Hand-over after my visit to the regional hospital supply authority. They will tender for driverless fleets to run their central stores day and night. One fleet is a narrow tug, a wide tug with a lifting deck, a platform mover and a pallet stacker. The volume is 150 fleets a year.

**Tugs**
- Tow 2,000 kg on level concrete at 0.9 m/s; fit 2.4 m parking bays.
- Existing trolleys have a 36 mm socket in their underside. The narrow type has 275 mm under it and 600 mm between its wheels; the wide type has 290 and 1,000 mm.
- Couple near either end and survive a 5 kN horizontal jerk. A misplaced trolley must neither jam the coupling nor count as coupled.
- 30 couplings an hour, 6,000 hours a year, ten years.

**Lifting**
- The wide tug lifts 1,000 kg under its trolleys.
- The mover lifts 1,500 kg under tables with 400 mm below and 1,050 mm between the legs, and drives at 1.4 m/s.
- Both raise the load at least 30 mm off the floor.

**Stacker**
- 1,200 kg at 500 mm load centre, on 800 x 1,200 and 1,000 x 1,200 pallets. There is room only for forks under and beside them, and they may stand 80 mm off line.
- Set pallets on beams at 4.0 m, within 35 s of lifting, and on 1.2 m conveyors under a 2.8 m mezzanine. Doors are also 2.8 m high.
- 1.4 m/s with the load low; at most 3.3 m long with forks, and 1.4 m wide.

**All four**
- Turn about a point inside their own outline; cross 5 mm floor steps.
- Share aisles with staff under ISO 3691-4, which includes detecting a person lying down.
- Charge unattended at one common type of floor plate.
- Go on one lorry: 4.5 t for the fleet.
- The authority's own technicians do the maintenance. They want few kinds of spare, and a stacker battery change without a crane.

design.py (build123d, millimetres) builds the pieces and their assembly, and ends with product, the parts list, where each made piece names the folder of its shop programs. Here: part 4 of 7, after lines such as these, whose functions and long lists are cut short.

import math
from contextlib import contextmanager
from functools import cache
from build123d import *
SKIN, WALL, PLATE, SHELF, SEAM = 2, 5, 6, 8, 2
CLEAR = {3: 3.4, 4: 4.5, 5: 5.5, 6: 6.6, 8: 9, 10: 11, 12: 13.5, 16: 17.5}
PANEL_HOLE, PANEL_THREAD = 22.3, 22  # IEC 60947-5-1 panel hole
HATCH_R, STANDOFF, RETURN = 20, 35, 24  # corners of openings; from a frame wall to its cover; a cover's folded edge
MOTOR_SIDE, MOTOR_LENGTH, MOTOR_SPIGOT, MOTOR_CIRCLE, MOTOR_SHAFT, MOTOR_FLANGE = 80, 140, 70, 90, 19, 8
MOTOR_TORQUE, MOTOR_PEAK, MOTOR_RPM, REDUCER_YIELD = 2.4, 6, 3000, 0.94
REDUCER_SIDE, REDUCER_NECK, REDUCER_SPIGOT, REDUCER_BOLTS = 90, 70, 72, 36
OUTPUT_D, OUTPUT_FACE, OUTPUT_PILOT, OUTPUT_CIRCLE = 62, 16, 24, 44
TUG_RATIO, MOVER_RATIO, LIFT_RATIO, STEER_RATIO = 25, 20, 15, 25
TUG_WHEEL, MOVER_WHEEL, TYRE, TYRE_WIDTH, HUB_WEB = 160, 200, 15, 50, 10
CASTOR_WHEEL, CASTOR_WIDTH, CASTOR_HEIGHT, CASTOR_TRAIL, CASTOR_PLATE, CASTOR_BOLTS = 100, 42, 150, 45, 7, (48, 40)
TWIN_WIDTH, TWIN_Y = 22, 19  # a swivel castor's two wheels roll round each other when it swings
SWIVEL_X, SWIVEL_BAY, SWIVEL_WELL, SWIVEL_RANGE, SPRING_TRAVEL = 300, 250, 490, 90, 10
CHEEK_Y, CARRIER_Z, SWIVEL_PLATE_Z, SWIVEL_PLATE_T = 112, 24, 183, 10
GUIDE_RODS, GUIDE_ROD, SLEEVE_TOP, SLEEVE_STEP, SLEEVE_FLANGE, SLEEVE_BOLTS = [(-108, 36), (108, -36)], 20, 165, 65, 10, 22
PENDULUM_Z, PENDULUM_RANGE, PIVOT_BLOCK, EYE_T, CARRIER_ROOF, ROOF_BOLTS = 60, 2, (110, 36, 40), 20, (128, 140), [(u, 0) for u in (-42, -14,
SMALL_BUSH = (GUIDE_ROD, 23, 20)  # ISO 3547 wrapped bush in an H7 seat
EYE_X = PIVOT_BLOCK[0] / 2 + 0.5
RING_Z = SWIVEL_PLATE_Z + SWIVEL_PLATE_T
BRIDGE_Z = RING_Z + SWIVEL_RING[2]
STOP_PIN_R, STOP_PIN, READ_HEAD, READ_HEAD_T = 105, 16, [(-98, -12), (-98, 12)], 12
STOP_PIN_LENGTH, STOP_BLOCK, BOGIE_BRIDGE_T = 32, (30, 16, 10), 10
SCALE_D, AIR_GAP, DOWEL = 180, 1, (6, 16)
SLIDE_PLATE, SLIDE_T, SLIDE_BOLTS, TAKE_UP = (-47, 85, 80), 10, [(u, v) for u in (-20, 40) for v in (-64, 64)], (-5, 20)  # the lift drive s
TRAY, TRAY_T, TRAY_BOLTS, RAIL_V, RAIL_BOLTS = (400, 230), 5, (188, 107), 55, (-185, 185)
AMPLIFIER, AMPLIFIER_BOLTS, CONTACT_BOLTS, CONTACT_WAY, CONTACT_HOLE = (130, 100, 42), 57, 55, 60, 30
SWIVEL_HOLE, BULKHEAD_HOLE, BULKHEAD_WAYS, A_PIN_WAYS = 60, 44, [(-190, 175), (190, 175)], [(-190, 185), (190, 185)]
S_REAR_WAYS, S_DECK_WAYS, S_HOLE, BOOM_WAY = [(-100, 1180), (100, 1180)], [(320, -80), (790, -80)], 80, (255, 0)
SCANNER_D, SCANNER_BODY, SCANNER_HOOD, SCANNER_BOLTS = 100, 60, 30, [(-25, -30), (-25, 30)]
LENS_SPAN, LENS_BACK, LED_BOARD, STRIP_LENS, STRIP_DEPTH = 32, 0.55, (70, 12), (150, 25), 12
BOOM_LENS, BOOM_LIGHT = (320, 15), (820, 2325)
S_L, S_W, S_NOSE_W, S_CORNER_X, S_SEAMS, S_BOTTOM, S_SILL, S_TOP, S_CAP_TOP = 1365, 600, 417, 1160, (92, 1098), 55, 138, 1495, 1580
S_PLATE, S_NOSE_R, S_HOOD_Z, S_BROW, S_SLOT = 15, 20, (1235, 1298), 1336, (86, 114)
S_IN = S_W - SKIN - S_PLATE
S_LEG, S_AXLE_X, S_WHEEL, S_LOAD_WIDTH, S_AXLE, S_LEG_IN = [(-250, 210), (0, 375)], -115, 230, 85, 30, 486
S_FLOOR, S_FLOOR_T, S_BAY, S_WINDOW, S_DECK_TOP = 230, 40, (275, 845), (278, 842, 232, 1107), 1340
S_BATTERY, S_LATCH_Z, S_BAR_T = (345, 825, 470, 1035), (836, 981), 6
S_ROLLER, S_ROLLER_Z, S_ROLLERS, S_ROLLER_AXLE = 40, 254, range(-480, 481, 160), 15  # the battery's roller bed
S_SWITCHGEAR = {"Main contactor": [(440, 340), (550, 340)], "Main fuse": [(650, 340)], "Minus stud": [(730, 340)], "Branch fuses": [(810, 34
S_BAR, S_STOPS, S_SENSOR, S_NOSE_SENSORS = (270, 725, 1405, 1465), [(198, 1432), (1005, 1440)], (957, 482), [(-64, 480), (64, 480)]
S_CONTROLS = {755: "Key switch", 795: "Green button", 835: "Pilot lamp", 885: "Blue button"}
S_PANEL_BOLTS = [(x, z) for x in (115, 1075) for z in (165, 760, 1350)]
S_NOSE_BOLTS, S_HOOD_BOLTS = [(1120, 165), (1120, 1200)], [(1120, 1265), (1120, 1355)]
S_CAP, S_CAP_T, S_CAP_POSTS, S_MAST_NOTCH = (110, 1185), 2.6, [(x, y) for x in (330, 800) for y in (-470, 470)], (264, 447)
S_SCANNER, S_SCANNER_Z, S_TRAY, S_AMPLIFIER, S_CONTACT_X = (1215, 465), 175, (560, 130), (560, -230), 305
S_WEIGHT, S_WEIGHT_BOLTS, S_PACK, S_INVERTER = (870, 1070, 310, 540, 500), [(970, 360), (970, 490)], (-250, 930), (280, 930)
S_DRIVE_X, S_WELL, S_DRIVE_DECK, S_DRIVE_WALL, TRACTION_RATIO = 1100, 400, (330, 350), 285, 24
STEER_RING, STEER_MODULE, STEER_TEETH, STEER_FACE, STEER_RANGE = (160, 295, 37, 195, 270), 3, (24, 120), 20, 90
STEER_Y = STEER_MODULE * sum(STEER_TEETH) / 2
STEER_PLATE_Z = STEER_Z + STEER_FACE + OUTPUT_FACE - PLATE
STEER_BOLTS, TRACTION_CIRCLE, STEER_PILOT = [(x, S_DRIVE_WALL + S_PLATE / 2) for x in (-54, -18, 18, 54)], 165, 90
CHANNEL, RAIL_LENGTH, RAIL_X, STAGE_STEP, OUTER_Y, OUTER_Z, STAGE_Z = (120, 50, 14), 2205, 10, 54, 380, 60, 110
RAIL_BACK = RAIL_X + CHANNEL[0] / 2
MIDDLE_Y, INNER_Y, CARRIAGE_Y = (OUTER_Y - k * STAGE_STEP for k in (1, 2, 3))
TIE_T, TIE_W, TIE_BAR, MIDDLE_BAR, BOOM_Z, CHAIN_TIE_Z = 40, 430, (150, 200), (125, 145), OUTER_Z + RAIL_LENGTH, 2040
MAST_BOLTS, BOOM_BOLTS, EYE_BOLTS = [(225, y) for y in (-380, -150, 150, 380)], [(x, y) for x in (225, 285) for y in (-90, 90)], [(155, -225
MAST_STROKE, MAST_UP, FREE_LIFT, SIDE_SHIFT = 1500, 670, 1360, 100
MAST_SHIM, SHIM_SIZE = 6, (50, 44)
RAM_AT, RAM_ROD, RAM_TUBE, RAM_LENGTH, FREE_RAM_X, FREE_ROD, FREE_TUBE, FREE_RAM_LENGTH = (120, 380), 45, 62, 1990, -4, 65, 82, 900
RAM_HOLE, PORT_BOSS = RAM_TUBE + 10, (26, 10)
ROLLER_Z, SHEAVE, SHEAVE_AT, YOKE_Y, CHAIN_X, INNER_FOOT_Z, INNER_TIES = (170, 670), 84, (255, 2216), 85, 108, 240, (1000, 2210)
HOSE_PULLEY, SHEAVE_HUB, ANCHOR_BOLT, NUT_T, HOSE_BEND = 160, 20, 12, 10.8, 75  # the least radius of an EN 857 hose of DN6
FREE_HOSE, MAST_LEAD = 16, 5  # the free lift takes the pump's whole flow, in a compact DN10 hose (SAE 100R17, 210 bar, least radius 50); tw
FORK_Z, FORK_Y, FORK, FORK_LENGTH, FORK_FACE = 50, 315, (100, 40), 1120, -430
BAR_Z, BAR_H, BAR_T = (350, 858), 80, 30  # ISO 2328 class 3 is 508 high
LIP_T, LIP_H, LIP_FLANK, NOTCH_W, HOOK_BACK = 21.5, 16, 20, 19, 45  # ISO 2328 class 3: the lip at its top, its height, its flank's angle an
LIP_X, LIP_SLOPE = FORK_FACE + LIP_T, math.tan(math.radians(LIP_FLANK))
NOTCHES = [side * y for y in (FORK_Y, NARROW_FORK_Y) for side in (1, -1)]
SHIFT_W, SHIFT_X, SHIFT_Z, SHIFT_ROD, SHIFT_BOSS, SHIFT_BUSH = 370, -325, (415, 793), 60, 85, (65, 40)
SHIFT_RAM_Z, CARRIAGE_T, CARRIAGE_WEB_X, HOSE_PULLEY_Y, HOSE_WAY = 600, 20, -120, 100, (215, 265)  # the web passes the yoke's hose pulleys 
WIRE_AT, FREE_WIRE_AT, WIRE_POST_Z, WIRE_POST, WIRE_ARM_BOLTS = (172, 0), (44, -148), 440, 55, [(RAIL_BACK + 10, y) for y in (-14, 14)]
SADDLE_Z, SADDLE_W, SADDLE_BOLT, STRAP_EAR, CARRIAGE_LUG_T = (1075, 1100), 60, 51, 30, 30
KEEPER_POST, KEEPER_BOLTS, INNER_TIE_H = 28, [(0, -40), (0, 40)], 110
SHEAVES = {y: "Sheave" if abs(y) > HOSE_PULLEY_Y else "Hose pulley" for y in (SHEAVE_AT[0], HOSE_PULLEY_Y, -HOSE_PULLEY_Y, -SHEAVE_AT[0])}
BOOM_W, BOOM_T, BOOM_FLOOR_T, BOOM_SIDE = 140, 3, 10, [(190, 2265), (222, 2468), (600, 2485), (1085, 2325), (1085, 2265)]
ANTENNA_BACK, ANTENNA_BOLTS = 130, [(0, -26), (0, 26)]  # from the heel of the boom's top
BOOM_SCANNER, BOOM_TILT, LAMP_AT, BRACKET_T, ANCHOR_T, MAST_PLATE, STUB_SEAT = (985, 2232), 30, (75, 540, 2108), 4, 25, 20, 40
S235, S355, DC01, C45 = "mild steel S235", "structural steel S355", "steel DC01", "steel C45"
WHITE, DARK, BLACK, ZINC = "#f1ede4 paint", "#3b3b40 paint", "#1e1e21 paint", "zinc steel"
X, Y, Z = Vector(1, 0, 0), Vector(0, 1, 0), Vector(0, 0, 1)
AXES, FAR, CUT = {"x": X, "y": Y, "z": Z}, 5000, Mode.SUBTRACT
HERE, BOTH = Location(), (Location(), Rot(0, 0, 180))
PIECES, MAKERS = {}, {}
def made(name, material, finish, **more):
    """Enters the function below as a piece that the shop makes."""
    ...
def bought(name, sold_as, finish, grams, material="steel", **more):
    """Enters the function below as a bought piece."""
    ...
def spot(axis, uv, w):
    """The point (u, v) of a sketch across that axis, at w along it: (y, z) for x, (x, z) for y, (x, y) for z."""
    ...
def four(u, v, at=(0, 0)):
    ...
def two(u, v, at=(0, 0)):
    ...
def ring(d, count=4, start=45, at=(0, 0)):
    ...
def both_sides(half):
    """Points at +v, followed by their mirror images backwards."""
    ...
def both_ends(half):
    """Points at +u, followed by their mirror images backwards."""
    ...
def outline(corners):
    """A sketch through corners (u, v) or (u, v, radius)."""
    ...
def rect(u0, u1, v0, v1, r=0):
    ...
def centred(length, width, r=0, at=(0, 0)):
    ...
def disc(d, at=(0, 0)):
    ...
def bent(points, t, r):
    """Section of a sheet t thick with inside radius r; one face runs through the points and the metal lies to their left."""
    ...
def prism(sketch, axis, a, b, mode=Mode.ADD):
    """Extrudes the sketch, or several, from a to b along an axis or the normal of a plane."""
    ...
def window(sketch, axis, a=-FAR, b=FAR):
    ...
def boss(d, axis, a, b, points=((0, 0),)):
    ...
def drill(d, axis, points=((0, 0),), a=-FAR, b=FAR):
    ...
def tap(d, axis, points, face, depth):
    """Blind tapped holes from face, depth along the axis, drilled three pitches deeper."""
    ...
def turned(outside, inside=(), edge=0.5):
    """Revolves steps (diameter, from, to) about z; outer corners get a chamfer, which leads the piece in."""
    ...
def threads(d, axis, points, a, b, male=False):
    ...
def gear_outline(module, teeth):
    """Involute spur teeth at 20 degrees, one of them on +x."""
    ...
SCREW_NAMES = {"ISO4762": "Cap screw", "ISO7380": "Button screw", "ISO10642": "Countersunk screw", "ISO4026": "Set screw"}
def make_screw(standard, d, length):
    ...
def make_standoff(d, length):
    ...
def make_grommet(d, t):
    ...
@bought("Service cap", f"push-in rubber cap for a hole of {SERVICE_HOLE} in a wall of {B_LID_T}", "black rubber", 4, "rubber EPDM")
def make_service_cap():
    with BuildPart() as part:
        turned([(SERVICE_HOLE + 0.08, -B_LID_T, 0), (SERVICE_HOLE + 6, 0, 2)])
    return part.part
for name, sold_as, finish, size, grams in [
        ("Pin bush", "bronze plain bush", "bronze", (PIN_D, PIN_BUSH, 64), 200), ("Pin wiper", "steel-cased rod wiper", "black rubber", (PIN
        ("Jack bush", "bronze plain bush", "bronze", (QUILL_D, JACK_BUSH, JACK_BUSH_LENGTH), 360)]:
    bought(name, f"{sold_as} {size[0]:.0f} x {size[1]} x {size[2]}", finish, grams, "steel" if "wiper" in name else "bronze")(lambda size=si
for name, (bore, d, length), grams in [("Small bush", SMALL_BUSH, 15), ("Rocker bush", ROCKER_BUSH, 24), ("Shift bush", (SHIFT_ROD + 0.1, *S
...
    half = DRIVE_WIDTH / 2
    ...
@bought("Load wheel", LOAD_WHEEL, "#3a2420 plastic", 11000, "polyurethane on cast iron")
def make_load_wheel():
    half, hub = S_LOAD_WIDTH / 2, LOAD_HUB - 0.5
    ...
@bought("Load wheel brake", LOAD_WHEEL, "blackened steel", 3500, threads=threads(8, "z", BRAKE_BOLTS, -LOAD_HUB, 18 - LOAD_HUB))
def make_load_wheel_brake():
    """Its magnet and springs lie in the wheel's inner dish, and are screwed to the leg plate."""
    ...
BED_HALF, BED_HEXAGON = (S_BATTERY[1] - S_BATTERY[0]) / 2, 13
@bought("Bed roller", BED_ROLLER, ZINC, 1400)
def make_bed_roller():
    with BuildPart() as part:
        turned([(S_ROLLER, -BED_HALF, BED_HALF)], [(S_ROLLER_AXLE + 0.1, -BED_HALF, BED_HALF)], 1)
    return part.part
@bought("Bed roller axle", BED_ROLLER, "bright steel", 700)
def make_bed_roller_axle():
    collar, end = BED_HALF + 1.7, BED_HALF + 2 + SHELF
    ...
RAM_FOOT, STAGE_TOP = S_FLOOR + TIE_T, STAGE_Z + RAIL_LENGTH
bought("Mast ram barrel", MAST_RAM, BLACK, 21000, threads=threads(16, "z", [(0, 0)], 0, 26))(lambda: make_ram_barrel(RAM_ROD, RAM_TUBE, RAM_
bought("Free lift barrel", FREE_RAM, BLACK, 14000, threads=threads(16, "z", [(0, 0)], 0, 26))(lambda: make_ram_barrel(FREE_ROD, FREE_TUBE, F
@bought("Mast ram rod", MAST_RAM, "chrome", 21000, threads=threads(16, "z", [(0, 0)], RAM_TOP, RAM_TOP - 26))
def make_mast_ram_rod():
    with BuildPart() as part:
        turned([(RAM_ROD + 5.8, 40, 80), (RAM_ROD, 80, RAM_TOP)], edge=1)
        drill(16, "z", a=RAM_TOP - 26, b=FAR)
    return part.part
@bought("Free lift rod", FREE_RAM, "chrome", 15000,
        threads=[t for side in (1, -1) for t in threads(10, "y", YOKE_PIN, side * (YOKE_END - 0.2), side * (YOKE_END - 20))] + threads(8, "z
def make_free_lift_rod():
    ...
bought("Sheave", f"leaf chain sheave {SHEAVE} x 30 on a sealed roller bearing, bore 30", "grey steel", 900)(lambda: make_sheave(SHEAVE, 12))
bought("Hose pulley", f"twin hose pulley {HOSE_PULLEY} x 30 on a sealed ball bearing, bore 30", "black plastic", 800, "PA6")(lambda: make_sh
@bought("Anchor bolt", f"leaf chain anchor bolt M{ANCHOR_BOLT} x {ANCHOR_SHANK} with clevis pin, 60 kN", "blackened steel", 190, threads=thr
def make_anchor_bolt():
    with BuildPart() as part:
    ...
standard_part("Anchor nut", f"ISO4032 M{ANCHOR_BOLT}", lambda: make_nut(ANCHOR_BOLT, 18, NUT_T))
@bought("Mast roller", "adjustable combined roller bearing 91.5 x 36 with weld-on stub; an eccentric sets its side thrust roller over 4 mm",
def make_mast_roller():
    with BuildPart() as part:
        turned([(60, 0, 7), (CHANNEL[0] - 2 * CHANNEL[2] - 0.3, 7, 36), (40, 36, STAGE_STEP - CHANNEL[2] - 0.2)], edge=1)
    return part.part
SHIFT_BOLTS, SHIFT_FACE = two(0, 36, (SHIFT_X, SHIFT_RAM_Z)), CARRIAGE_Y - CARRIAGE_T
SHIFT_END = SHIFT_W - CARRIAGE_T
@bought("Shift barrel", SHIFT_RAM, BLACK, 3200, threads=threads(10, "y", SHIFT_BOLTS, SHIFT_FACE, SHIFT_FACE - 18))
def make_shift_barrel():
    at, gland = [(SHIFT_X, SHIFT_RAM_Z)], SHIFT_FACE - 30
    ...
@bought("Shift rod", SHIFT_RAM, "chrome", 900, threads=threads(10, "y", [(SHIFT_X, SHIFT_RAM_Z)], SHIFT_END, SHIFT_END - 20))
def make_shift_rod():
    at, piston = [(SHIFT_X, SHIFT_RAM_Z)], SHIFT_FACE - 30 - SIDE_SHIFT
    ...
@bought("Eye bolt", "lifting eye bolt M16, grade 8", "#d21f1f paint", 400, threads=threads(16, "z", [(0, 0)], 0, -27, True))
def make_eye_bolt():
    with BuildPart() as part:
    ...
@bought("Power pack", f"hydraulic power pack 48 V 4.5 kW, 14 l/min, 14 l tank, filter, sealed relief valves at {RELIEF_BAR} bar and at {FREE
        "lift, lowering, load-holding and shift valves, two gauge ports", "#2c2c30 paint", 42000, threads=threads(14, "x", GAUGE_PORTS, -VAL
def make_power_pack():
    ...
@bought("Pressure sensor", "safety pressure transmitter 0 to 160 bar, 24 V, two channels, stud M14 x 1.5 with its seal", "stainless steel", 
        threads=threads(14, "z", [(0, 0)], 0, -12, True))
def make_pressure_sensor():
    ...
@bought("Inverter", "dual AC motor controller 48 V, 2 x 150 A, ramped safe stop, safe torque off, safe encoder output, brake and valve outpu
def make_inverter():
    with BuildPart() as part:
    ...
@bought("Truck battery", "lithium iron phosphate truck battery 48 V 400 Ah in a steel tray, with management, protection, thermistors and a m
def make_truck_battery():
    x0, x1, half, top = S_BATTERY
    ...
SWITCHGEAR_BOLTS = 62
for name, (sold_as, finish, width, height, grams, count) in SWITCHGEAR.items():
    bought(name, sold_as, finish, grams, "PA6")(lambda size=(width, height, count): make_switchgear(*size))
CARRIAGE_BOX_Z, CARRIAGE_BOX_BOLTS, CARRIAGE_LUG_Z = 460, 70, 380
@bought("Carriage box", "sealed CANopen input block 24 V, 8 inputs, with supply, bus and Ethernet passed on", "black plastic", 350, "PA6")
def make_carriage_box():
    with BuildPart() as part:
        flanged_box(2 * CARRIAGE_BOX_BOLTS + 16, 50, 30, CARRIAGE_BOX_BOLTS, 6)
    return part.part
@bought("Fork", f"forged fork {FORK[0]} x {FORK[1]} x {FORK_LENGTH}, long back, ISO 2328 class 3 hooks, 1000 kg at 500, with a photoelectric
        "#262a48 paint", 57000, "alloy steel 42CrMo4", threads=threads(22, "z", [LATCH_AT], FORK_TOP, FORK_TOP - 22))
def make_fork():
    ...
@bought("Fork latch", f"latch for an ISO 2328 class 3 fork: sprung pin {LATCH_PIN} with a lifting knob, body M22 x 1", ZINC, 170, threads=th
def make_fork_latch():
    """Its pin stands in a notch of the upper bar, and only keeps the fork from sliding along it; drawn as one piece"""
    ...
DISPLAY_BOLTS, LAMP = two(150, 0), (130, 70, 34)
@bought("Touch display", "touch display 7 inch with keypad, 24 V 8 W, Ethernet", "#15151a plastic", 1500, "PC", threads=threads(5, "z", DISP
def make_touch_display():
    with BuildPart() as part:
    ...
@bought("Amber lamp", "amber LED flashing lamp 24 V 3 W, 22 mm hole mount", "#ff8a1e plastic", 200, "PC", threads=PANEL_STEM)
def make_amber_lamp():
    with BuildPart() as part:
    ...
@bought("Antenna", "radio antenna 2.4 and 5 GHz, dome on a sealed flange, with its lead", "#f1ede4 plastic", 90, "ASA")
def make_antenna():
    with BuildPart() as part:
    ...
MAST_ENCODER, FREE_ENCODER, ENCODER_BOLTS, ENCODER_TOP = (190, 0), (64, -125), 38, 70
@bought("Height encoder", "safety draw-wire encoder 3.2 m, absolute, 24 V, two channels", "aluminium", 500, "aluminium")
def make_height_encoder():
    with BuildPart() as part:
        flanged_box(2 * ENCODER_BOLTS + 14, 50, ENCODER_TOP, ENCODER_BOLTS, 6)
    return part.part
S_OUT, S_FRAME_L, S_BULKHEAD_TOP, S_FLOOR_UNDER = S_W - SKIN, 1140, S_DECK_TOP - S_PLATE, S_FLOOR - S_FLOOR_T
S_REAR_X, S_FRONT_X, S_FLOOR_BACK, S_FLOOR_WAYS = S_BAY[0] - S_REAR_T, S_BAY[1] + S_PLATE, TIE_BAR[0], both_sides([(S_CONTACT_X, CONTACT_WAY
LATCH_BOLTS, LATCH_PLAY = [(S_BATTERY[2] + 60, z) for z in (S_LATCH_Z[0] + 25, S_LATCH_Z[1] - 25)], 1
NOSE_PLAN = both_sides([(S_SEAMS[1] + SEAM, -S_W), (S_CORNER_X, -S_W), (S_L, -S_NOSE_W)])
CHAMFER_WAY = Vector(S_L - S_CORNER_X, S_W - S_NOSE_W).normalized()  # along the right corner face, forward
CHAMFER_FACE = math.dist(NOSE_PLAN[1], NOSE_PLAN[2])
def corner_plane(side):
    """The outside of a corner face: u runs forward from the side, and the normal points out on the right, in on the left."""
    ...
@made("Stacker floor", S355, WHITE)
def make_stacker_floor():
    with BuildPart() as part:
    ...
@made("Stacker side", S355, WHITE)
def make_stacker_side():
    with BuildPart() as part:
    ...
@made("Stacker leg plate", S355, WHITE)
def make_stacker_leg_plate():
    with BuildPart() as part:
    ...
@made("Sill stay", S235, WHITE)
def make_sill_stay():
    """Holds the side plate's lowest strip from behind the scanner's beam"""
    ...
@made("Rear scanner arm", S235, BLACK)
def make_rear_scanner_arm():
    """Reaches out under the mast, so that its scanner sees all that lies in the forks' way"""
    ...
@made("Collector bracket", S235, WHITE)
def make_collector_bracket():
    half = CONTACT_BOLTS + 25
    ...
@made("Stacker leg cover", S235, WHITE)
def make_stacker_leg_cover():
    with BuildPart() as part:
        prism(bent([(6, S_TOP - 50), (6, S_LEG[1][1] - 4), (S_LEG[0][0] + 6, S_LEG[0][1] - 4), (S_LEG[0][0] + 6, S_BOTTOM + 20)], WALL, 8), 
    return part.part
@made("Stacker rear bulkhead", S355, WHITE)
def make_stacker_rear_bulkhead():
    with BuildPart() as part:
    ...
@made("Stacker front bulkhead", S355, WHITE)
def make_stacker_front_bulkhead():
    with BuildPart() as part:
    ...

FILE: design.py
@made("Stacker deck", S355, WHITE)
def make_stacker_deck():
    with BuildPart() as part:
        prism(outline(both_sides([(TIE_BAR[1] - 10, -TIE_W), (S_REAR_X, -TIE_W - 20), (S_REAR_X, -S_IN), (S_FRONT_X, -S_IN)])), "z", S_BULKHEAD_TOP, S_DECK_TOP)
        drill(16, "z", MAST_BOLTS)
        drill(5, "z", four(*TRAY_BOLTS, S_TRAY))
        drill(5, "z", two(AMPLIFIER_BOLTS, 0, S_AMPLIFIER))
        drill(6, "z", [p for places in S_SWITCHGEAR.values() for at in places for p in two(0, SWITCHGEAR_BOLTS, at)])
        drill(CAP_POST[0] + 0.3, "z", S_CAP_POSTS)
        drill(S_HOLE, "z", S_DECK_WAYS)  # cable ways
        window([centred(70, 130, 24, (HOSE_WAY[0] - 10, side * HOSE_WAY[1])) for side in (1, -1)], "z")
    return part.part


@made("Stacker drive wall", S355, WHITE)
def make_stacker_drive_wall():
    with BuildPart() as part:
        prism(outline([(S_FRONT_X, S_FLOOR), (1320, S_FLOOR), (1320, S_DRIVE_DECK[1] + 15, 10), (S_DRIVE_X + 80, STEER_PLATE_Z), (S_FRONT_X, STEER_PLATE_Z)]), "y", S_DRIVE_WALL, S_DRIVE_WALL + S_PLATE)
        tap(8, "z", [(S_DRIVE_X + x, y) for x, y in STEER_BOLTS], STEER_PLATE_Z, -16)
    return part.part


@made("Stacker drive deck", S355, WHITE)
def make_stacker_drive_deck():
    with BuildPart() as part:
        prism(rect(S_FRONT_X, 1310, -S_DRIVE_WALL, S_DRIVE_WALL), "z", *S_DRIVE_DECK)
        drill(236, "z", [(S_DRIVE_X, 0)])
        drill(CLEAR[10], "z", ring(STEER_RING[4], at=(S_DRIVE_X, 0)))
    return part.part


@made("Stacker scanner shelf", S235, WHITE)
def make_stacker_scanner_shelf():
    with BuildPart() as part:
        prism(outline([(1060, S_IN), (1060, 470), (1180, 390, 15), (1260, 440, 15), (S_FRAME_L, S_IN)]), "z", S_SCANNER_Z, S_SCANNER_Z + PLATE)
        scanner_holes(S_SCANNER)
    return part.part


@made("Counterweight", S235, BLACK)
def make_counterweight():
    x0, x1, y0, y1, top = S_WEIGHT
    with BuildPart() as part:
        prism(rect(y0, y1, S_FLOOR, top, 15), "x", x0, x1)
        tap(16, "z", S_WEIGHT_BOLTS, S_FLOOR, 36)
    return part.part


@made("Load axle", "alloy steel 42CrMo4", "bright steel")
def make_load_axle():
    with BuildPart() as part:
        turned([(40, S_LEG_IN - S_PLATE - 8, S_LEG_IN - S_PLATE), (S_AXLE - 0.06, S_LEG_IN - S_PLATE, S_OUT - 0.2)], edge=1)
        tap(10, "z", [(0, 0)], S_OUT - 0.2, -18)
    return part.part


@made("Battery guide", S235, WHITE)
def make_battery_guide():
    with BuildPart() as part:
        prism(outline(both_ends([(S_IN - 10, S_FLOOR), (S_IN - 10, S_ROLLER_Z + 18), (S_IN - 60, S_ROLLER_Z + 40, 20)])), "x", -SHELF / 2, SHELF / 2)
        window([rect(y - S_ROLLER_AXLE / 2 - 0.2, y + S_ROLLER_AXLE / 2 + 0.2, S_ROLLER_Z - BED_HEXAGON / 2, FAR) for y in S_ROLLERS], "x")  # the rollers' axles drop in
    return part.part


@made("Battery latch", S355, WHITE)
def make_battery_latch():
    with BuildPart() as part:
        prism(bent([(S_BAY[0], S_BATTERY[2] + 90), (S_BAY[0], S_BATTERY[2] + LATCH_PLAY), (S_BATTERY[0] + 60, S_BATTERY[2] + LATCH_PLAY)], SHELF, 1.5 * SHELF), "z", *S_LATCH_Z)
        drill(CLEAR[10], "x", LATCH_BOLTS)
    return part.part


@made("Steering gear", C45, "bright steel")
def make_steering_gear():
    with BuildPart() as part:
        prism(gear_outline(STEER_MODULE, STEER_TEETH[1]), "z", 0, STEER_FACE)
        drill(STEER_PILOT, "z")  # H7: the gearbox's neck centres the gear, and the gear the motor
        drill(CLEAR[10], "z", ring(STEER_RING[3], 4, 0))
        drill(10, "z", ring(TRACTION_CIRCLE))
    return part.part


@made("Steering pinion", C45, "bright steel")
def make_steering_pinion():
    with BuildPart() as part:
        prism(Rot(0, 0, 180 / STEER_TEETH[0]) * gear_outline(STEER_MODULE, STEER_TEETH[0]), "z", 0, STEER_FACE)
        drill(OUTPUT_PILOT, "z")
        drill(CLEAR[8], "z", OUTPUT_BOLTS)
    return part.part


@made("Steering plate", S355, BLACK)
def make_steering_plate():
    with BuildPart() as part:
        prism(rect(-70, 70, STEER_Y - 55, S_DRIVE_WALL + S_PLATE + 8, 10), "z", STEER_PLATE_Z, STEER_PLATE_Z + PLATE)
        reducer_seat("z", (0, STEER_Y))
        window([centred(CLEAR[8], CLEAR[8] + 5, CLEAR[8] / 2, p) for p in STEER_BOLTS], "z")  # the backlash is set in these slots
    return part.part


@made("Stacker panel", DC01, WHITE)
def make_stacker_panel():
    with BuildPart() as part:
        prism(rect(*S_SEAMS, S_SILL, S_TOP - 1, 3), "y", S_OUT, S_W)
        window([rect(*S_WINDOW, 8), rect(*S_BAR, 8)], "y")
        drill(PANEL_HOLE, "y", [*S_STOPS, S_SENSOR, *((x, sum(S_BAR[2:]) / 2) for x in S_CONTROLS)])
        drill(CLEAR[6], "y", S_PANEL_BOLTS)
    return part.part


BAR_LEDS = (110, (S_BAR[3] - S_BAR[2]) / 2 + 5)


@made("Light bar", "acrylic", "#dfe9ff plastic")
def make_light_bar():
    """Lies behind the panel's window, with its face at z = 0."""
    with BuildPart() as part:
        prism(centred(S_BAR[1] - S_BAR[0] + 24, S_BAR[3] - S_BAR[2] + 24, 6), "z", -S_BAR_T, 0)
        window([centred(LED_BOARD[0] - 6, 6, 3, (u, v)) for u, v in four(*BAR_LEDS)], "z")  # the LEDs shine into its edge
    return part.part


def nose_band(bottom, top, t=SKIN, plan=NOSE_PLAN):
    prism(bent(plan, t, S_NOSE_R), "z", bottom, top)


def sloped_edge(low_end, high_end, below):
    """Cuts a nose band along a line that is level on the sides and the front, and slopes along each corner face."""
    far, flat = -FAR if below else FAR, 16
    for side in (1, -1):
        window(outline([(-80, low_end), (flat, low_end), (CHAMFER_FACE - flat, high_end), (CHAMFER_FACE + 60, high_end), (CHAMFER_FACE + 60, far), (-80, far)]), corner_plane(side), -60, 60)
    window(rect(S_L - 10, FAR, -FAR, FAR), "z", high_end, far)


@made("Stacker nose", DC01, WHITE)
def make_stacker_nose():
    with BuildPart() as part:
        nose_band(S_SILL, S_HOOD_Z[1] - SEAM)
        sloped_edge(S_HOOD_Z[0] - SEAM, S_HOOD_Z[1] - SEAM, False)
        for side in (1, -1):
            window(centred(46, 70, 20, (CHAMFER_FACE / 2, S_SILL)), corner_plane(side), -10, 10)  # the scanner's status lamp
        drill(PANEL_HOLE, "x", S_NOSE_SENSORS)
        drill(CLEAR[6], "y", S_NOSE_BOLTS)
    return part.part


BROW_SLOPE = math.degrees(math.atan2(S_TOP - S_BROW, S_L - S_CORNER_X))
HOOD_LIGHT, HOOD_LIGHT_TILT = (CHAMFER_FACE / 2, 1365), -30
CONSOLE = Plane((S_L, 0, S_BROW), x_dir=Y, z_dir=(S_TOP - S_BROW, 0, S_L - S_CORNER_X))
CONSOLE_RUN = math.hypot(S_TOP - S_BROW, S_L - S_CORNER_X)
DISPLAY_AT = (0, CONSOLE_RUN / 2 + 5)


@made("Stacker hood", DC01, WHITE)
def make_stacker_hood():
    with BuildPart() as part:
        nose_band(S_HOOD_Z[0], S_TOP - 1)
        sloped_edge(*S_HOOD_Z, True)
        sloped_edge(S_TOP - 1, S_BROW, False)
        for side in (1, -1):
            window(Pos(*HOOD_LIGHT) * Rot(0, 0, HOOD_LIGHT_TILT) * centred(*STRIP_SLOT), corner_plane(side), -10, 10)
        drill(CLEAR[6], "y", S_HOOD_BOLTS)
    return part.part


@made("Stacker console", DC01, WHITE)
def make_stacker_console():
    """The hood's sloping top; y runs up the slope."""
    with BuildPart() as part:
        prism(outline(both_ends([(S_NOSE_W - 3, 3, 14), (S_W - 4, CONSOLE_RUN - 2, 3)])), "z", -SKIN, 0)
        drill(CLEAR[5], "z", two(*DISPLAY_BOLTS[0], DISPLAY_AT))
        drill(30, "z", [DISPLAY_AT])
    return part.part


@made("Stacker bumper", S235, WHITE)
def make_stacker_bumper():
    with BuildPart() as part:
        nose_band(S_BOTTOM, S_SILL - SEAM, SKIN)
        for side in (1, -1):
            window(rect(0, FAR, side * 130, side * FAR), "z", *S_SLOT)  # open right round each corner
        window(rect(-35, 35, *S_SLOT, 4), "x", S_L - 10, FAR)
    return part.part


@made("Stacker sill", S235, WHITE)
def make_stacker_sill():  # stiffens the bumper
    back, turn = S_FRAME_L + SEAM, math.atan2(CHAMFER_WAY.Y, CHAMFER_WAY.X)
    corners = lambda t, r: [(back, t - S_W), (S_CORNER_X - t * math.tan(turn / 2), t - S_W, r), (S_L - t, t * math.tan(math.pi / 4 - turn / 2) - S_NOSE_W, r)]
    with BuildPart() as part:
        prism(outline(both_sides(corners(SKIN, S_NOSE_R)) + both_sides(corners(40, 0)[:1] + corners(40, S_NOSE_R)[2:])[::-1]), "z", S_BOTTOM, S_BOTTOM + PLATE)
    return part.part


S_CAP_FORM = ((S_CAP[0] - 150, S_CAP[1], S_W - 3, 70), S_TOP, S_CAP_TOP, 28, 16)


@made("Stacker cap", "ABS", "#45403f plastic")
def make_stacker_cap():
    with BuildPart() as part:
        add(crown(*S_CAP_FORM))
        add(crown(*S_CAP_FORM, S_CAP_T), mode=CUT)
        window(centred(FAR, FAR), "z", 0, S_TOP)
        window(rect(-FAR, S_CAP[0], -FAR, FAR), "z")
        window(rect(0, S_MAST_NOTCH[0] + 4, -S_MAST_NOTCH[1] - 4, S_MAST_NOTCH[1] + 4, HATCH_R), "z")
        drill(7, "z", S_CAP_POSTS)
    return part.part


@made("Stacker back", DC01, WHITE)
def make_stacker_back():
    (x, y), top = S_MAST_NOTCH, S_CAP_TOP - S_CAP_T - 1
    with BuildPart() as part:
        prism(bent(both_sides([(S_CAP[0], S_W - 60), (S_CAP[0], y), (x, y)]), SKIN, 4), "z", S_DECK_TOP, top)
    return part.part


CAP_POST = (20, S_CAP_TOP - S_CAP_T - S_BULKHEAD_TOP)


@made("Cap post", S235, WHITE)
def make_cap_post():
    with BuildPart() as part:
        boss(CAP_POST[0], "z", 0, CAP_POST[1])
        tap(6, "z", [(0, 0)], CAP_POST[1], -14)
    return part.part


# ---------------------------------------------------------------- made: mast, carriage and sensor boom

@made("Mast rail", S355, "#2a2828 paint")
def make_mast_rail():
    """Its back lies at y = 0 and it opens toward +y."""
    w, h, t = CHANNEL
    with BuildPart() as part:
        prism(outline(both_ends([(w / 2, 0), (w / 2, h), (w / 2 - t, h), (w / 2 - t, t)])), "z", 0, RAIL_LENGTH)
    return part.part


def mast_tie(back, ram_hole, y=OUTER_Y, front=TIE_BAR[0]):
    """A horseshoe behind the rails at y, with room inside for the ties of the next stage."""
    inside, start = y - CHANNEL[1], RAIL_X - 30
    prism(outline(both_sides([(front, inside, 10), (RAIL_BACK, inside), (RAIL_BACK, y), (start, y), (start, TIE_W, 15), (back - 40, TIE_W, 30), (back, TIE_W - 35, 20)])), "z", 0, TIE_T)
    drill(ram_hole, "z", both_sides([RAM_AT]))
    if ram_hole == RAM_HOLE:  # the ram's port goes down through this notch
        window([centred(RAM_TUBE / 2 + PORT_BOSS[1] + 5, PORT_BOSS[0] + 8, 5, (x + (RAM_TUBE / 2 + PORT_BOSS[1] + 5) / 2, y)) for x, y in both_sides([RAM_AT])], "z")


@made("Mast foot", S355, BLACK)
def make_mast_foot():
    with BuildPart() as part:
        mast_tie(S_REAR_X - 4, CLEAR[16])
        drill(16, "z", MAST_BOLTS)
    return part.part


@made("Mast deck tie", S355, BLACK)
def make_mast_deck_tie():
    with BuildPart() as part:
        mast_tie(S_REAR_X - 4, RAM_HOLE)
        drill(CLEAR[16], "z", MAST_BOLTS)
        window([centred(50, 130, 24, (HOSE_WAY[0] - 5, side * HOSE_WAY[1])) for side in (1, -1)], "z")
        tap(6, "z", two(0, ENCODER_BOLTS, MAST_ENCODER), TIE_T, -12)
    return part.part


@made("Mast shim", S235, ZINC)
def make_mast_shim():
    """The mast stands on its foot alone. Each of these is picked, from sheet of 1 to 10 in steps of 0.5, for the gap that is measured at its screw under the deck tie"""
    with BuildPart() as part:
        prism(centred(*SHIM_SIZE, 4), "z", 0, MAST_SHIM)
        drill(CLEAR[16], "z")
    return part.part


@made("Mast boom tie", S355, BLACK)
def make_mast_boom_tie():
    with BuildPart() as part:
        mast_tie(TIE_BAR[1], RAM_HOLE)
        prism(rect(TIE_BAR[1] - 10, BOOM_BOLTS[-1][0] + 25, 10 - BOOM_W, BOOM_W - 10, 10), "z", 0, TIE_T)
        drill(CLEAR[10], "z", BOOM_BOLTS)
        drill(BULKHEAD_HOLE + 8, "z", [BOOM_WAY])  # cable way
        drill(14, "z", [WIRE_AT])
    return part.part


CHAIN_REACH, HOSE_REACH = SHEAVE / 2 + 7, HOSE_PULLEY / 2 + 7

FREE_HOSE_REACH, LEAD_REACH = (HOSE_PULLEY + FREE_HOSE) / 2, (HOSE_PULLEY + MAST_LEAD) / 2
ANCHOR_Y, ANCHOR_BOLTS = SHEAVE_AT[0] + CHAIN_REACH, two(0, 14, (sum(TIE_BAR) / 2, 0))


@made("Mast chain tie", S355, BLACK)
def make_mast_chain_tie():
    with BuildPart() as part:
        mast_tie(TIE_BAR[1], RAM_HOLE)
        drill(12, "z", both_sides([(x, ANCHOR_Y + y) for x, y in ANCHOR_BOLTS]))
        drill(14, "z", [WIRE_AT])
    return part.part


@made("Chain anchor", S355, BLACK)
def make_chain_anchor():
    with BuildPart() as part:
        prism(rect(CHAIN_X - 18, TIE_BAR[1], -25, 25, 8), "z", -ANCHOR_T, 0)
        drill(CLEAR[12], "z", ANCHOR_BOLTS)
        drill(CLEAR[ANCHOR_BOLT], "z", [(CHAIN_X, 0)])
    return part.part


def anchor_lug(root, x, t):
    """From the plate at root out to a free lift chain at x."""
    tip = x + math.copysign(20, x - root)
    prism(outline(both_sides([(root, 17), (tip, 17, 12)])), "z", 0, t)
    drill(CLEAR[ANCHOR_BOLT], "z", [(x, 0)])


@made("Inner anchor lug", S355, BLACK)
def make_inner_anchor_lug():
    with BuildPart() as part:
        anchor_lug(RAIL_BACK, FREE_RAM_X + CHAIN_REACH, ANCHOR_T)
    return part.part


@made("Carriage anchor lug", S355, BLACK)
def make_carriage_anchor_lug():
    with BuildPart() as part:
        anchor_lug(CARRIAGE_WEB_X, FREE_RAM_X - CHAIN_REACH, CARRIAGE_LUG_T)
    return part.part


@made("Middle foot tie", S355, BLACK)
def make_middle_foot_tie():
    inside = MIDDLE_Y - CHANNEL[1]
    with BuildPart() as part:
        prism(outline(both_sides([(MIDDLE_BAR[0], inside, 4), (RAIL_BACK, inside), (RAIL_BACK, MIDDLE_Y), (MIDDLE_BAR[1], MIDDLE_Y, 10)])), "z", 0, TIE_T)
    return part.part


@made("Middle top tie", S355, "#4a4644 paint")
def make_middle_top_tie():
    with BuildPart() as part:
        mast_tie(BOOM_SIDE[0][0] - 5, CLEAR[16], MIDDLE_Y, MIDDLE_BAR[0])
        prism([centred(50, 80, 10, p) for p in both_sides([(CHAIN_X + 11, SHEAVE_AT[0])])], "z", 0, TIE_T)  # these keep the chains on their sheaves
        drill(16, "z", EYE_BOLTS)
        drill(14, "z", [WIRE_AT])
    return part.part


@made("Sheave plate", S355, "#2a2828 paint")
def make_sheave_plate():
    with BuildPart() as part:
        prism(outline(both_ends([(MIDDLE_Y - 16, STAGE_TOP - TIE_T), (MIDDLE_Y - 16, SHEAVE_AT[1] - 50, 30)])), "x", *MIDDLE_BAR)
        drill(STUB_SEAT + 0.3, "x", [(y, SHEAVE_AT[1]) for y in SHEAVES])
    return part.part


@made("Sheave stub", S355, "#2a2828 paint")
def make_sheave_stub():
    """Welded into its plate from behind, where it stops short to leave room for the bead"""
    end = 2 + SHEAVE_HUB - 0.2
    with BuildPart() as part:
        turned([(STUB_SEAT, 6 - MAST_PLATE, 2), (29.97, 2, end)])
        tap(10, "z", [(0, 0)], end, -18)
    return part.part


@made("Inner foot", S355, BLACK)
def make_inner_foot():
    with BuildPart() as part:
        prism(outline(both_sides([(FREE_RAM_X - 45, 40, 20), (-20, 62), (40, 180, 10), (RAIL_BACK, 180), (RAIL_BACK, INNER_Y), (MIDDLE_BAR[0] - 2, INNER_Y - 6, 5), (MIDDLE_BAR[0] - 2, 32, 5), (CHAIN_X - 22, 32, 10)])),
              "z", INNER_FOOT_Z - TIE_T, INNER_FOOT_Z)  # the hoses that come from the chassis pass in its notch
        drill(CLEAR[ANCHOR_BOLT], "z", both_sides([(CHAIN_X, SHEAVE_AT[0] - CHAIN_REACH)]))
        drill(CLEAR[16], "z", [(FREE_RAM_X, 0)])
        tap(6, "z", two(0, ENCODER_BOLTS, FREE_ENCODER), INNER_FOOT_Z, -12)
    return part.part


@made("Inner tie", S355, BLACK)
def make_inner_tie():
    with BuildPart() as part:
        prism(rect(-INNER_Y, INNER_Y, 0, INNER_TIE_H, 8), "x", RAIL_BACK, RAIL_BACK + MAST_PLATE)
        tap(6, "z", WIRE_ARM_BOLTS, INNER_TIE_H, -12)
    return part.part


@made("Wire arm", S235, BLACK)
def make_wire_arm():
    """Takes the mast's draw wire to the inner stage, beyond the chains"""
    with BuildPart() as part:
        prism(outline(both_sides([(RAIL_BACK, 25, 4), (WIRE_AT[0] + 10, 10, 4)])), "z", 0, PLATE)
        drill(CLEAR[6], "z", WIRE_ARM_BOLTS)
        drill(CLEAR[4], "z", [WIRE_AT])
    return part.part


SADDLE_BOLTS = two(SADDLE_BOLT, 0, (0, sum(SADDLE_Z) / 2))


@made("Ram saddle", S355, BLACK)
def make_ram_saddle():
    """With its strap it holds the head of the free lift's barrel to the inner tie"""
    with BuildPart() as part:
        prism(rect(FREE_RAM_X, RAIL_BACK, -SADDLE_W, SADDLE_W), "z", *SADDLE_Z)
        drill(FREE_TUBE + 0.4, "z", [(FREE_RAM_X, 0)])
        tap(8, "x", SADDLE_BOLTS, FREE_RAM_X, 18)
    return part.part


@made("Ram strap", S355, BLACK)
def make_ram_strap():
    ear = FREE_RAM_X - STRAP_EAR
    with BuildPart() as part:
        prism(outline(both_sides([(FREE_RAM_X, SADDLE_W), (ear, SADDLE_W), (ear, SADDLE_BOLT - 8), (FREE_RAM_X - FREE_TUBE / 2 - 12, 22, 20)])), "z", *SADDLE_Z)
        drill(FREE_TUBE + 0.4, "z", [(FREE_RAM_X, 0)])
        drill(CLEAR[8], "x", SADDLE_BOLTS)
    return part.part


@made("Chain keeper", S235, BLACK)
def make_chain_keeper():
    """Lies 2 above both chains on the yoke's sheaves, so that a slack one cannot climb its flange"""
    with BuildPart() as part:
        prism(centred(50, 2 * YOKE_Y + 24, 6), "z", 0, PLATE)
        drill(CLEAR[8], "z", KEEPER_BOLTS)
    return part.part


CARRIAGE_ROLLERS = (BAR_Z[0] + 30, BAR_Z[1] - 50)
BAR_X = (FORK_FACE, FORK_FACE + BAR_T)


@made("Carriage plate", S355, BLACK)
def make_carriage_plate():
    with BuildPart() as part:
        prism(outline([(SHIFT_X - 57, BAR_Z[0], 20), (RAIL_X + 45, BAR_Z[0] - 15, 20), (RAIL_X + 45, BAR_Z[1], 20), (SHIFT_X - 57, BAR_Z[1], 20)]), "y", -CARRIAGE_T / 2, CARRIAGE_T / 2)
        drill(SHIFT_BOSS + 0.3, "y", [(SHIFT_X, z) for z in SHIFT_Z])
        window(centred(200, 24, 12, (SHIFT_X - 88, SHIFT_RAM_Z)), "y")  # the ram's rod goes in from the front
        drill(CLEAR[10], "y", SHIFT_BOLTS)
        drill(110, "y", [(-210, SHIFT_RAM_Z)])
        drill(6, "y", [(FREE_WIRE_AT[0], WIRE_POST_Z)])
    return part.part


@made("Carriage web", S355, BLACK)
def make_carriage_web():
    with BuildPart() as part:
        prism(rect(-SHIFT_FACE, SHIFT_FACE, BAR_Z[0] + 10, BAR_Z[1] - 30), "x", CARRIAGE_WEB_X - CARRIAGE_T, CARRIAGE_WEB_X)
        window(centred(220, 200, 40, (0, SHIFT_RAM_Z + 30)), "x")
        drill(6, "x", two(CARRIAGE_BOX_BOLTS, 0, (0, CARRIAGE_BOX_Z)))
    return part.part


BOSS_Y = (SHIFT_END - SIDE_SHIFT - 70, SHIFT_END - SIDE_SHIFT)


@made("Shift boss", S355, BLACK)
def make_shift_boss():
    """Its H7 seat is bored in line with its fellow's once the carriage is welded."""
    with BuildPart() as part:
        turned([(SHIFT_BOSS, *BOSS_Y)], [(SHIFT_BUSH[0], *BOSS_Y)], 1)
    return part.part


@made("Shift bar", "hardened shaft steel", "ground steel")
def make_shift_bar():
    with BuildPart() as part:
        boss(SHIFT_ROD, "z", -SHIFT_END, SHIFT_END)
        for side in (1, -1):
            tap(16, "z", [(0, 0)], side * SHIFT_END, -side * 28)
    return part.part


@made("Shift end plate", S355, "#33354a paint")
def make_shift_end_plate():
    with BuildPart() as part:
        prism(outline([(BAR_X[1], BAR_Z[0] + 22), (SHIFT_X + 45, BAR_Z[0] + 22, 25), (SHIFT_X + 45, BAR_Z[1] - 22, 25), (BAR_X[1], BAR_Z[1] - 22)]), "y", -CARRIAGE_T / 2, CARRIAGE_T / 2)
        drill(CLEAR[16], "y", [(SHIFT_X, z) for z in SHIFT_Z])
        drill(CLEAR[10], "y", [(SHIFT_X, SHIFT_RAM_Z)])
    return part.part


@made("Fork bar", S355, BLACK)
def make_fork_bar():
    """Lip, flank and latch notches of ISO 2328 class 3; turned over, it is the lower bar."""
    with BuildPart() as part:
        prism(outline([(BAR_X[0], -BAR_H), (BAR_X[1], -BAR_H), (BAR_X[1], (LIP_T - BAR_T) / LIP_SLOPE), (LIP_X, 0), (BAR_X[0], 0)]), "y", -SHIFT_W, SHIFT_W)
        window([centred(NOTCH_W, 2 * LIP_H, 0, (y, 0)) for y in NOTCHES], "x")
    return part.part


PALLET_EYES = {"Round camera": (-38, BAR_Z[0] - 50), "Sensor": (42, BAR_Z[0] - 50)}
PALLET_PLATE_X = LIP_X - 4


@made("Pallet sensor plate", S235, BLACK)
def make_pallet_sensor_plate():
    """Between the forks: the camera finds the pallet's pockets, and the sensor tells when the load is home"""
    with BuildPart() as part:
        prism(outline(both_ends([(80, BAR_Z[0] - 90, 15), (80, BAR_Z[0])])), "x", PALLET_PLATE_X, LIP_X)
        drill(PANEL_HOLE, "x", PALLET_EYES.values())
    return part.part


BOOM_FLOOR_TOP = BOOM_Z + BOOM_FLOOR_T
BOOM_LAMP = (BOOM_SIDE[-1][0], 0, 2292)
BOOM_SLOPE = math.degrees(math.atan2(BOOM_SIDE[2][1] - BOOM_SIDE[1][1], BOOM_SIDE[2][0] - BOOM_SIDE[1][0]))
ANTENNA_PLACE = Pos(BOOM_SIDE[1][0], 0, BOOM_SIDE[1][1]) * Rot(0, -BOOM_SLOPE, 0) * Pos(ANTENNA_BACK, 0)
SCANNER_FOOT = [(880, -25), (880, 25)]


@made("Boom floor", S235, WHITE)
def make_boom_floor():
    with BuildPart() as part:
        prism(rect(BOOM_SIDE[0][0] + 6, BOOM_SIDE[-1][0] - 4, BOOM_T - BOOM_W, BOOM_W - BOOM_T), "z", BOOM_Z, BOOM_FLOOR_TOP)
        drill(10, "z", BOOM_BOLTS)
        drill(6, "z", SCANNER_FOOT)
        drill(BULKHEAD_HOLE, "z", [BOOM_WAY])
        window(centred(120, 120, 20, (990, 0)), "z")  # cable way and hand hole
    return part.part


@made("Boom side", DC01, WHITE)
def make_boom_side():
    with BuildPart() as part:
        prism(outline([BOOM_SIDE[0], *((*p, BOOM_T + 4) for p in BOOM_SIDE[1:-1]), BOOM_SIDE[-1]]), "y", -BOOM_T / 2, BOOM_T / 2)
        window(centred(*lens_slot(*BOOM_LENS), 0, BOOM_LIGHT), "y")
    return part.part


@made("Boom lens", "acrylic", "#f4f8ff plastic")
def make_boom_lens():
    """Goes in from outside with its LED board, as the boom is welded shut."""
    length, height = BOOM_LENS
    with BuildPart() as part:
        prism(strip_lens(length, [(-STRIP_DEPTH, 0), (BOOM_T + 0.1, 0), (BOOM_T + 0.1, 6), (BOOM_T + 4, 6)]), "z", -height / 2, height / 2)
        led_recess(-STRIP_DEPTH)
    return part.part


@made("Boom spine", DC01, WHITE)
def make_boom_spine():
    heel = Vector(BOOM_SIDE[0]) + (Vector(BOOM_SIDE[1]) - Vector(BOOM_SIDE[0])).normalized()
    with BuildPart() as part:
        prism(bent([*BOOM_SIDE[:0:-1], (heel.X, heel.Y)], BOOM_T, 4), "y", BOOM_T - BOOM_W, BOOM_W - BOOM_T)
        drill(PANEL_HOLE, "x", [(0, BOOM_LAMP[2])], 1000, FAR)
        window([disc(14), *(disc(4, p) for p in ANTENNA_BOLTS)], Plane(ANTENNA_PLACE), -BOOM_T - 1, 1)
    return part.part


BOOM_SCANNER_PLACE = Pos(BOOM_SCANNER[0], 0, BOOM_SCANNER[1]) * Rot(0, BOOM_TILT, 0)


@made("Boom bracket", S235, BLACK)
def make_boom_bracket():
    tilted = lambda x: (lambda p: (p.X, p.Z))((BOOM_SCANNER_PLACE * Pos(x, 0, BRACKET_T)).position)
    knee = (BOOM_SCANNER[0] - (BOOM_Z - BOOM_SCANNER[1] - BRACKET_T / math.cos(math.radians(BOOM_TILT))) / math.tan(math.radians(BOOM_TILT)), BOOM_Z)
    with BuildPart() as part:
        prism(bent([tilted(20), knee, (SCANNER_FOOT[0][0] - 20, BOOM_Z)], BRACKET_T, BRACKET_T), "y", -45, 45)
        drill(CLEAR[6], "z", SCANNER_FOOT)
        window([disc(CLEAR[5], p) for p in SCANNER_BOLTS], Plane(BOOM_SCANNER_PLACE), -1, 5)
    return part.part


@made("Lamp bracket", S235, "#5a5658 paint")
def make_lamp_bracket():
    """About the middle of its width; it is welded to the outer rail's outer side."""
    x, half, z = LAMP_AT[0], LAMP_AT[1] + 60 - OUTER_Y, LAMP_AT[2]
    with BuildPart() as part:
        prism(bent([(x - 50, z + 115), (x - 50, z), (x + 40, z)], WALL, WALL), "y", -half / 2, half / 2)
        window([rect(RAIL_BACK, FAR, side * (half / 2 - 35), side * FAR) for side in (1, -1)], "z")  # clears the ram
        drill(PANEL_HOLE, "z", [(x, side * (half / 2 - 60)) for side in (1, -1)])
    return part.part


# ---------------------------------------------------------------- putting it together

PLACES, BODIES, JOINS, JOINTS, STOPS, COUPLES, FOLLOWERS, SPRINGS, DRIVES, TOOLS, CARRIES, CABLES, ORDER = {}, {}, [], [], [], [], [], [], [], [], [], [], []
GROUPS, ROLLING = [], {}  # vehicle: [(joint, tyre, diameter)]
bench = {"frame": Location(), "body": None, "steps": ORDER, "vehicle": ""}


def point(p):
    return [round(v, 3) for v in (bench["frame"] * Pos(*p)).position]


def heading(v):
    return [round(c, 6) for c in (bench["frame"] * Pos(*v)).position - bench["frame"].position]


def facing(at, z, x=None):
    """A place at that point whose z axis points along z."""
    return Plane(at, x_dir=x, z_dir=z).location


def way_in(way, travel):
    """An order step's approach: one direction, or a list of moves from the piece's place outward."""
    if not bench["steps"]:
        return {}
    return {"path": [heading(v) for v in way]} if isinstance(way, list) else {"in_place": way} if isinstance(way, str) else {"from": heading(way), "travel": travel}


@contextmanager
def at(place=HERE, body=None, group=None, way=Z, travel=400):
    """What follows is placed in this frame and belongs to this body; a group is built aside and then put in as one."""
    before = dict(bench)
    bench.update(frame=bench["frame"] * place, body=body or bench["body"], steps=[] if group else bench["steps"])
    yield
    steps = bench["steps"]
    bench.update(before)
    if group:
        GROUPS.append(group)
        name = f"{group} {GROUPS.count(group)}"
        approach = way_in(way, travel)
        bench["steps"] += [{"group": name, "steps": steps}, {"put": ["@" + name], **approach}]


def copy_of(piece, place, body=None):
    PLACES.setdefault(piece, []).append(bench["frame"] * place)
    name = f"{piece}-{len(PLACES[piece])}"
    BODIES.setdefault(body or bench["body"], []).append(name)
    return name


def step(names, way=Z, travel=400):
    bench["steps"].append({"put": names, **way_in(way, travel)})
    return names


def put(piece, place=HERE, way=Z, travel=400, body=None, **joins):
    """One copy, in one step; weld=, press=, glue= or rests= name the copies that it is joined to."""
    name, = step([copy_of(piece, place, body)], way, travel)
    JOINS.extend([name, other, kind] for kind, others in joins.items() for other in ([others] if isinstance(others, str) else others))
    return name


def put_unit(parts, way=Z, travel=400):
    """The parts (piece, place, body) of one bought unit."""
    return step([copy_of(*part) for part in parts], way, travel)

def screws(size, axis, points, face, side=1, standard="ISO4762", onward=()):
    """Screws whose heads bear on the face at that coordinate, and look along the axis (side 1) or against it; onward: the rest of their way out."""
    d, length = map(int, size[1:].split("x"))
    piece = f"{SCREW_NAMES[standard]} {size}"
    if piece not in PIECES:
        PIECES[piece] = {"bought": f"{standard} {size}", "finish": ZINC}
        MAKERS[piece] = cache(lambda: make_screw(standard, d, length))
    out = AXES[axis] * side
    return step([copy_of(piece, facing(spot(axis, p, face), out)) for p in points], [out * (length + 2), *onward] if onward else out, length + 2)


def standoffs(d, length, axis, points, face, side=1):
    piece, stud = f"Standoff M{d}x{length}", max(d, 4)
    if piece not in PIECES:
        bought(piece, f"hexagon standoff M{d} x {length}, male and female", ZINC, round(0.017 * d * d * length),
               threads=threads(d, "z", [(0, 0)], 0, -stud, True) + threads(d, "z", [(0, 0)], length, length - 2.4 * d))(lambda: make_standoff(d, length))
    return step([copy_of(piece, facing(spot(axis, p, face), AXES[axis] * side)) for p in points], AXES[axis] * side, stud + 2)


def grommets(d, t, axis, points, face, host, side=1, onward=None):
    """Rubber bushes in cable ways, pushed in from the face at that coordinate."""
    piece, out = f"Grommet {d}x{t}", AXES[axis] * side
    if piece not in PIECES:
        bought(piece, f"push-in rubber grommet for a hole of {d} in a wall of {t}", "black rubber", round(d * t / 100) + 2, "rubber EPDM")(lambda: make_grommet(d, t))
    for p in points:
        put(piece, facing(spot(axis, p, face), out), [out * (t + 1), onward] if onward else out, t + 1, press=host)


def cover_screws(points, face, size="M6x10"):
    """Button screws through a cover on the side of that y."""
    return screws(size, "y", points, face, math.copysign(1, face), "ISO7380")


def panel_device(piece, origin, normal, x=None, behind=SKIN):
    name = put(piece, facing(origin, normal, x), normal, 40)
    put("Panel nut", facing(Vector(origin) - normal * behind, normal), -normal, 34)
    return name


def joint(name, kind, moves, origin, axis, on=None, **more):
    JOINTS.append({"name": name, "type": kind, "on": on or bench["body"], "moves": moves, "at": point(origin), "axis": heading(axis), **more})
    return name


def stop(name, value, a, b):
    STOPS.append({"joint": name, "at": value, "between": [a, b]})


def payload(tool, origin, kg, bearers):
    TOOLS.append({"on": tool, "at": point(origin), "payload_kg": kg})
    CARRIES.append({"on": bearers, "newtons": round(9.81 * kg, -1)})


def rolls(name, tyre, d):
    ROLLING.setdefault(bench["vehicle"], []).append((name, tyre, d))


def gearmotor(name, ratio, way, travel=300, sunk=False, up=-Z):
    """Servo and reducer about the output's axis z, screwed to a plate that lies from z = 0 up; the servo's plug looks along `up`. The output is the body `name`; gives the copies."""
    rotor, motor_place = name + " rotor", facing((REDUCER_NECK, 0, INPUT_Z), -X, up)
    with at(group="gearmotor", way=way, travel=travel):
        _, pinion, output = put_unit([(f"Reducer {ratio} housing", HERE), (f"Reducer {ratio} input", motor_place, rotor), (f"Reducer {ratio} output", HERE, name)])
        motor = put_unit([("Servo case", motor_place), ("Servo rotor", motor_place, rotor)], X, 60)
        screws("M6x20", "x", ring(MOTOR_CIRCLE, at=(0, INPUT_Z)), REDUCER_NECK + MOTOR_FLANGE)
    if sunk:
        screws("M8x20", "z", FACE_BOLTS, SLIDE_T, 1, "ISO10642")
    else:
        screws("M8x16", "z", FACE_BOLTS, PLATE)
    joint(rotor, "hinge", rotor, (REDUCER_NECK, 0, INPUT_Z), X)
    COUPLES.append({"follows": rotor, "drive": name, "ratio": ratio, "between": [pinion, output], "unit": True})
    return motor


def servo_drive(name, motor, ratio, per_turn=360):
    """Rates a joint that moves per_turn (degrees, or mm through a ball screw) for `ratio` turns of the servo."""
    gain = ratio * REDUCER_YIELD * (1 if per_turn == 360 else 0.85 * math.tau * 1000 / per_turn)
    DRIVES.append({"joint": name, "by": motor, "rated": round(MOTOR_TORQUE * gain), "peak": round(MOTOR_PEAK * gain), "speed": round(MOTOR_RPM / 60 / ratio * per_turn, 1), "brake": True})


def drive_wheel(name, kind, d, motor, ratio):
    """Hub and tyre on a reducer's output."""
    with at(body=name):
        with at(group="wheel", travel=80):
            tyre = put(f"{kind} tyre", travel=70, press=put(f"{kind} hub"))
        screws("M8x20", "z", OUTPUT_BOLTS, OUTPUT_FACE + HUB_WEB)
    servo_drive(name, motor, ratio)
    rolls(name, tyre, d)


def castor(name, x, y, swivels):
    with at(Pos(x, y, CASTOR_HEIGHT)):
        fork, kind = (name + " fork", "Swivel") if swivels else (bench["body"], "Fixed")
        hubs = {f"{name} {k}": (-CASTOR_TRAIL, v, CASTOR_AXLE) for k, v in ((1, TWIN_Y), (2, -TWIN_Y))} if swivels else {name: (0, 0, CASTOR_AXLE)}
        parts = [("Swivel castor plate", HERE), ("Swivel castor fork", HERE, fork)] if swivels else [("Fixed castor fork", HERE)]
        wheels = put_unit([*parts, *((f"{kind} castor wheel", facing(hub, Y), body) for body, hub in hubs.items())], -Z, 200)[len(parts):]
        screws("M8x14", "z", CASTOR_HOLES, -CASTOR_PLATE, -1)
        if swivels:
            joint(fork, "hinge", fork, (0, 0, 0), Z)
        for wheel, (body, hub) in zip(wheels, hubs.items()):
            rolls(joint(body, "hinge", body, hub, Y, on=fork), wheel, CASTOR_WHEEL)


def wheel_carrier(tug, eyes, way):
    """Both driven wheels on one carrier, which rocks about x between the two eyes, so that both stay on the floor."""
    carrier, end = f"{tug} carrier", EYE_X + EYE_T
    along = lambda x: facing((x, 0, PENDULUM_Z), X)
    with at(group="carrier", way=way, travel=200, body=carrier):
        roof = put("Carrier roof")
        for turn in BOTH:
            put("Carrier cheek", turn, -Z, weld=roof)
        for side, name in ((1, f"{tug} left wheel"), (-1, f"{tug} right wheel")):
            with at(facing((0, side * CHEEK_Y, TUG_WHEEL / 2), Y * side, X * side)):
                motor = gearmotor(name, TUG_RATIO, [-Z * 21, Y * 200], up=-Y)
                drive_wheel(name, "Tug", TUG_WHEEL, motor, TUG_RATIO)
            joint(name, "hinge", name, (0, side * CHEEK_Y, TUG_WHEEL / 2), Y)
        with at(group="pivot block", way=-Z, travel=120):
            block = put("Pivot block")
            put("Small bush", along(-PIVOT_BLOCK[0] / 2), -X, 30, press=block)
            put("Small bush", along(PIVOT_BLOCK[0] / 2 - SMALL_BUSH[2]), X, 30, press=block)
        screws("M8x25", "z", ROOF_BOLTS, CARRIER_ROOF[1], 1, "ISO7380")
    put("Pendulum pin", along(0), X, 170)
    put("Rod washer", along(-end - 4), -X, 20)
    screws("M8x16", "x", [(0, PENDULUM_Z)], -end - 4, -1)
    pendulum = joint(f"{tug} pendulum", "hinge", carrier, (0, 0, PENDULUM_Z), X, range=[-PENDULUM_RANGE, PENDULUM_RANGE])
    for sign in (1, -1):
        stop(pendulum, sign * PENDULUM_RANGE, roof, eyes[0])


def sprung_carrier(tug):
    """Tug A's carrier rides in a saddle that slides on two rods, pressed down by two springs."""
    swivel, saddle = bench["body"], f"{tug} saddle"
    rods = [put("Guide rod", Pos(*p), -Z, 30) for p in GUIDE_RODS]
    step([copy_of("Rod washer", Pos(*p, RING_Z)) for p in GUIDE_RODS], Z, 50)
    screws("M8x16", "z", GUIDE_RODS, RING_Z + 4, 1, "ISO7380")  # their low heads pass 3.6 under the read head
    for p in GUIDE_RODS:
        spring = put("Drive spring", Pos(*p, CARRIER_TOP + SLEEVE_FLANGE), -Z, 160, saddle)
        SPRINGS.append({"copy": spring, "from": [saddle, point((*p, CARRIER_TOP + SLEEVE_FLANGE))], "to": [swivel, point((*p, SWIVEL_PLATE_Z))]})
    with at(group="saddle", way=-Z, travel=200, body=saddle):
        floor = put("Carrier floor")
        wheel_carrier(tug, [put("Pendulum eye", turn, weld=floor) for turn in BOTH], Z)
        for p in GUIDE_RODS:
            with at(Pos(*p), group="sleeve", travel=150):
                sleeve = put("Guide sleeve")
                put("Small bush", Pos(0, 0, SLEEVE_STEP), -Z, 60, press=sleeve)
                put("Small bush", Pos(0, 0, SLEEVE_TOP - SMALL_BUSH[2]), Z, 30, press=sleeve)
        screws("M6x16", "z", SLEEVE_SCREWS, CARRIER_Z, -1, "ISO10642")
    washers = step([copy_of("Rod washer", Pos(*p, ROD_END - 4)) for p in GUIDE_RODS], -Z, 100)
    screws("M8x16", "z", GUIDE_RODS, ROD_END - 4, -1)
    suspension = joint(f"{tug} suspension", "slide", saddle, (*GUIDE_RODS[0], SLEEVE_TOP), Z, range=[-SPRING_TRAVEL, SPRING_TRAVEL])
    stop(suspension, SPRING_TRAVEL, sleeve, rods[-1])
    stop(suspension, -SPRING_TRAVEL, sleeve, washers[-1])


def bulkhead_grommets(bulkheads):
    for turn, bulkhead in zip(BOTH, bulkheads):
        with at(Pos(SWIVEL_X, 0) * turn):
            grommets(BULKHEAD_HOLE, PLATE, "x", BULKHEAD_WAYS, SWIVEL_BAY + PLATE, bulkhead, onward=Z * 200)


def dowels(circle, face, way, host):
    """A round dowel and a diamond pin locate a ring of the swivel's bearing on the plate whose face at that z looks that way; the lands stand square to the line between the two."""
    round_at, diamond_at = ring_dowels(circle)
    put("Dowel", Pos(*round_at, face - DOWEL[1] / 2), way, 20, press=host)
    put("Diamond pin", facing((*diamond_at, face), way, X), way, 20, press=host)


def swivel_stops(piece, bridge):
    """Gives the block at each end of the swivel's range."""
    beyond = (STOP_PIN + STOP_BLOCK[0]) / 2 + 0.1
    return {sign: put(piece, Pos(SWIVEL_X, 0, BRIDGE_Z) * Rot(0, 0, sign * SWIVEL_RANGE) * Pos(STOP_PIN_R, sign * beyond), -Z, 30, weld=bridge) for sign in (1, -1)}
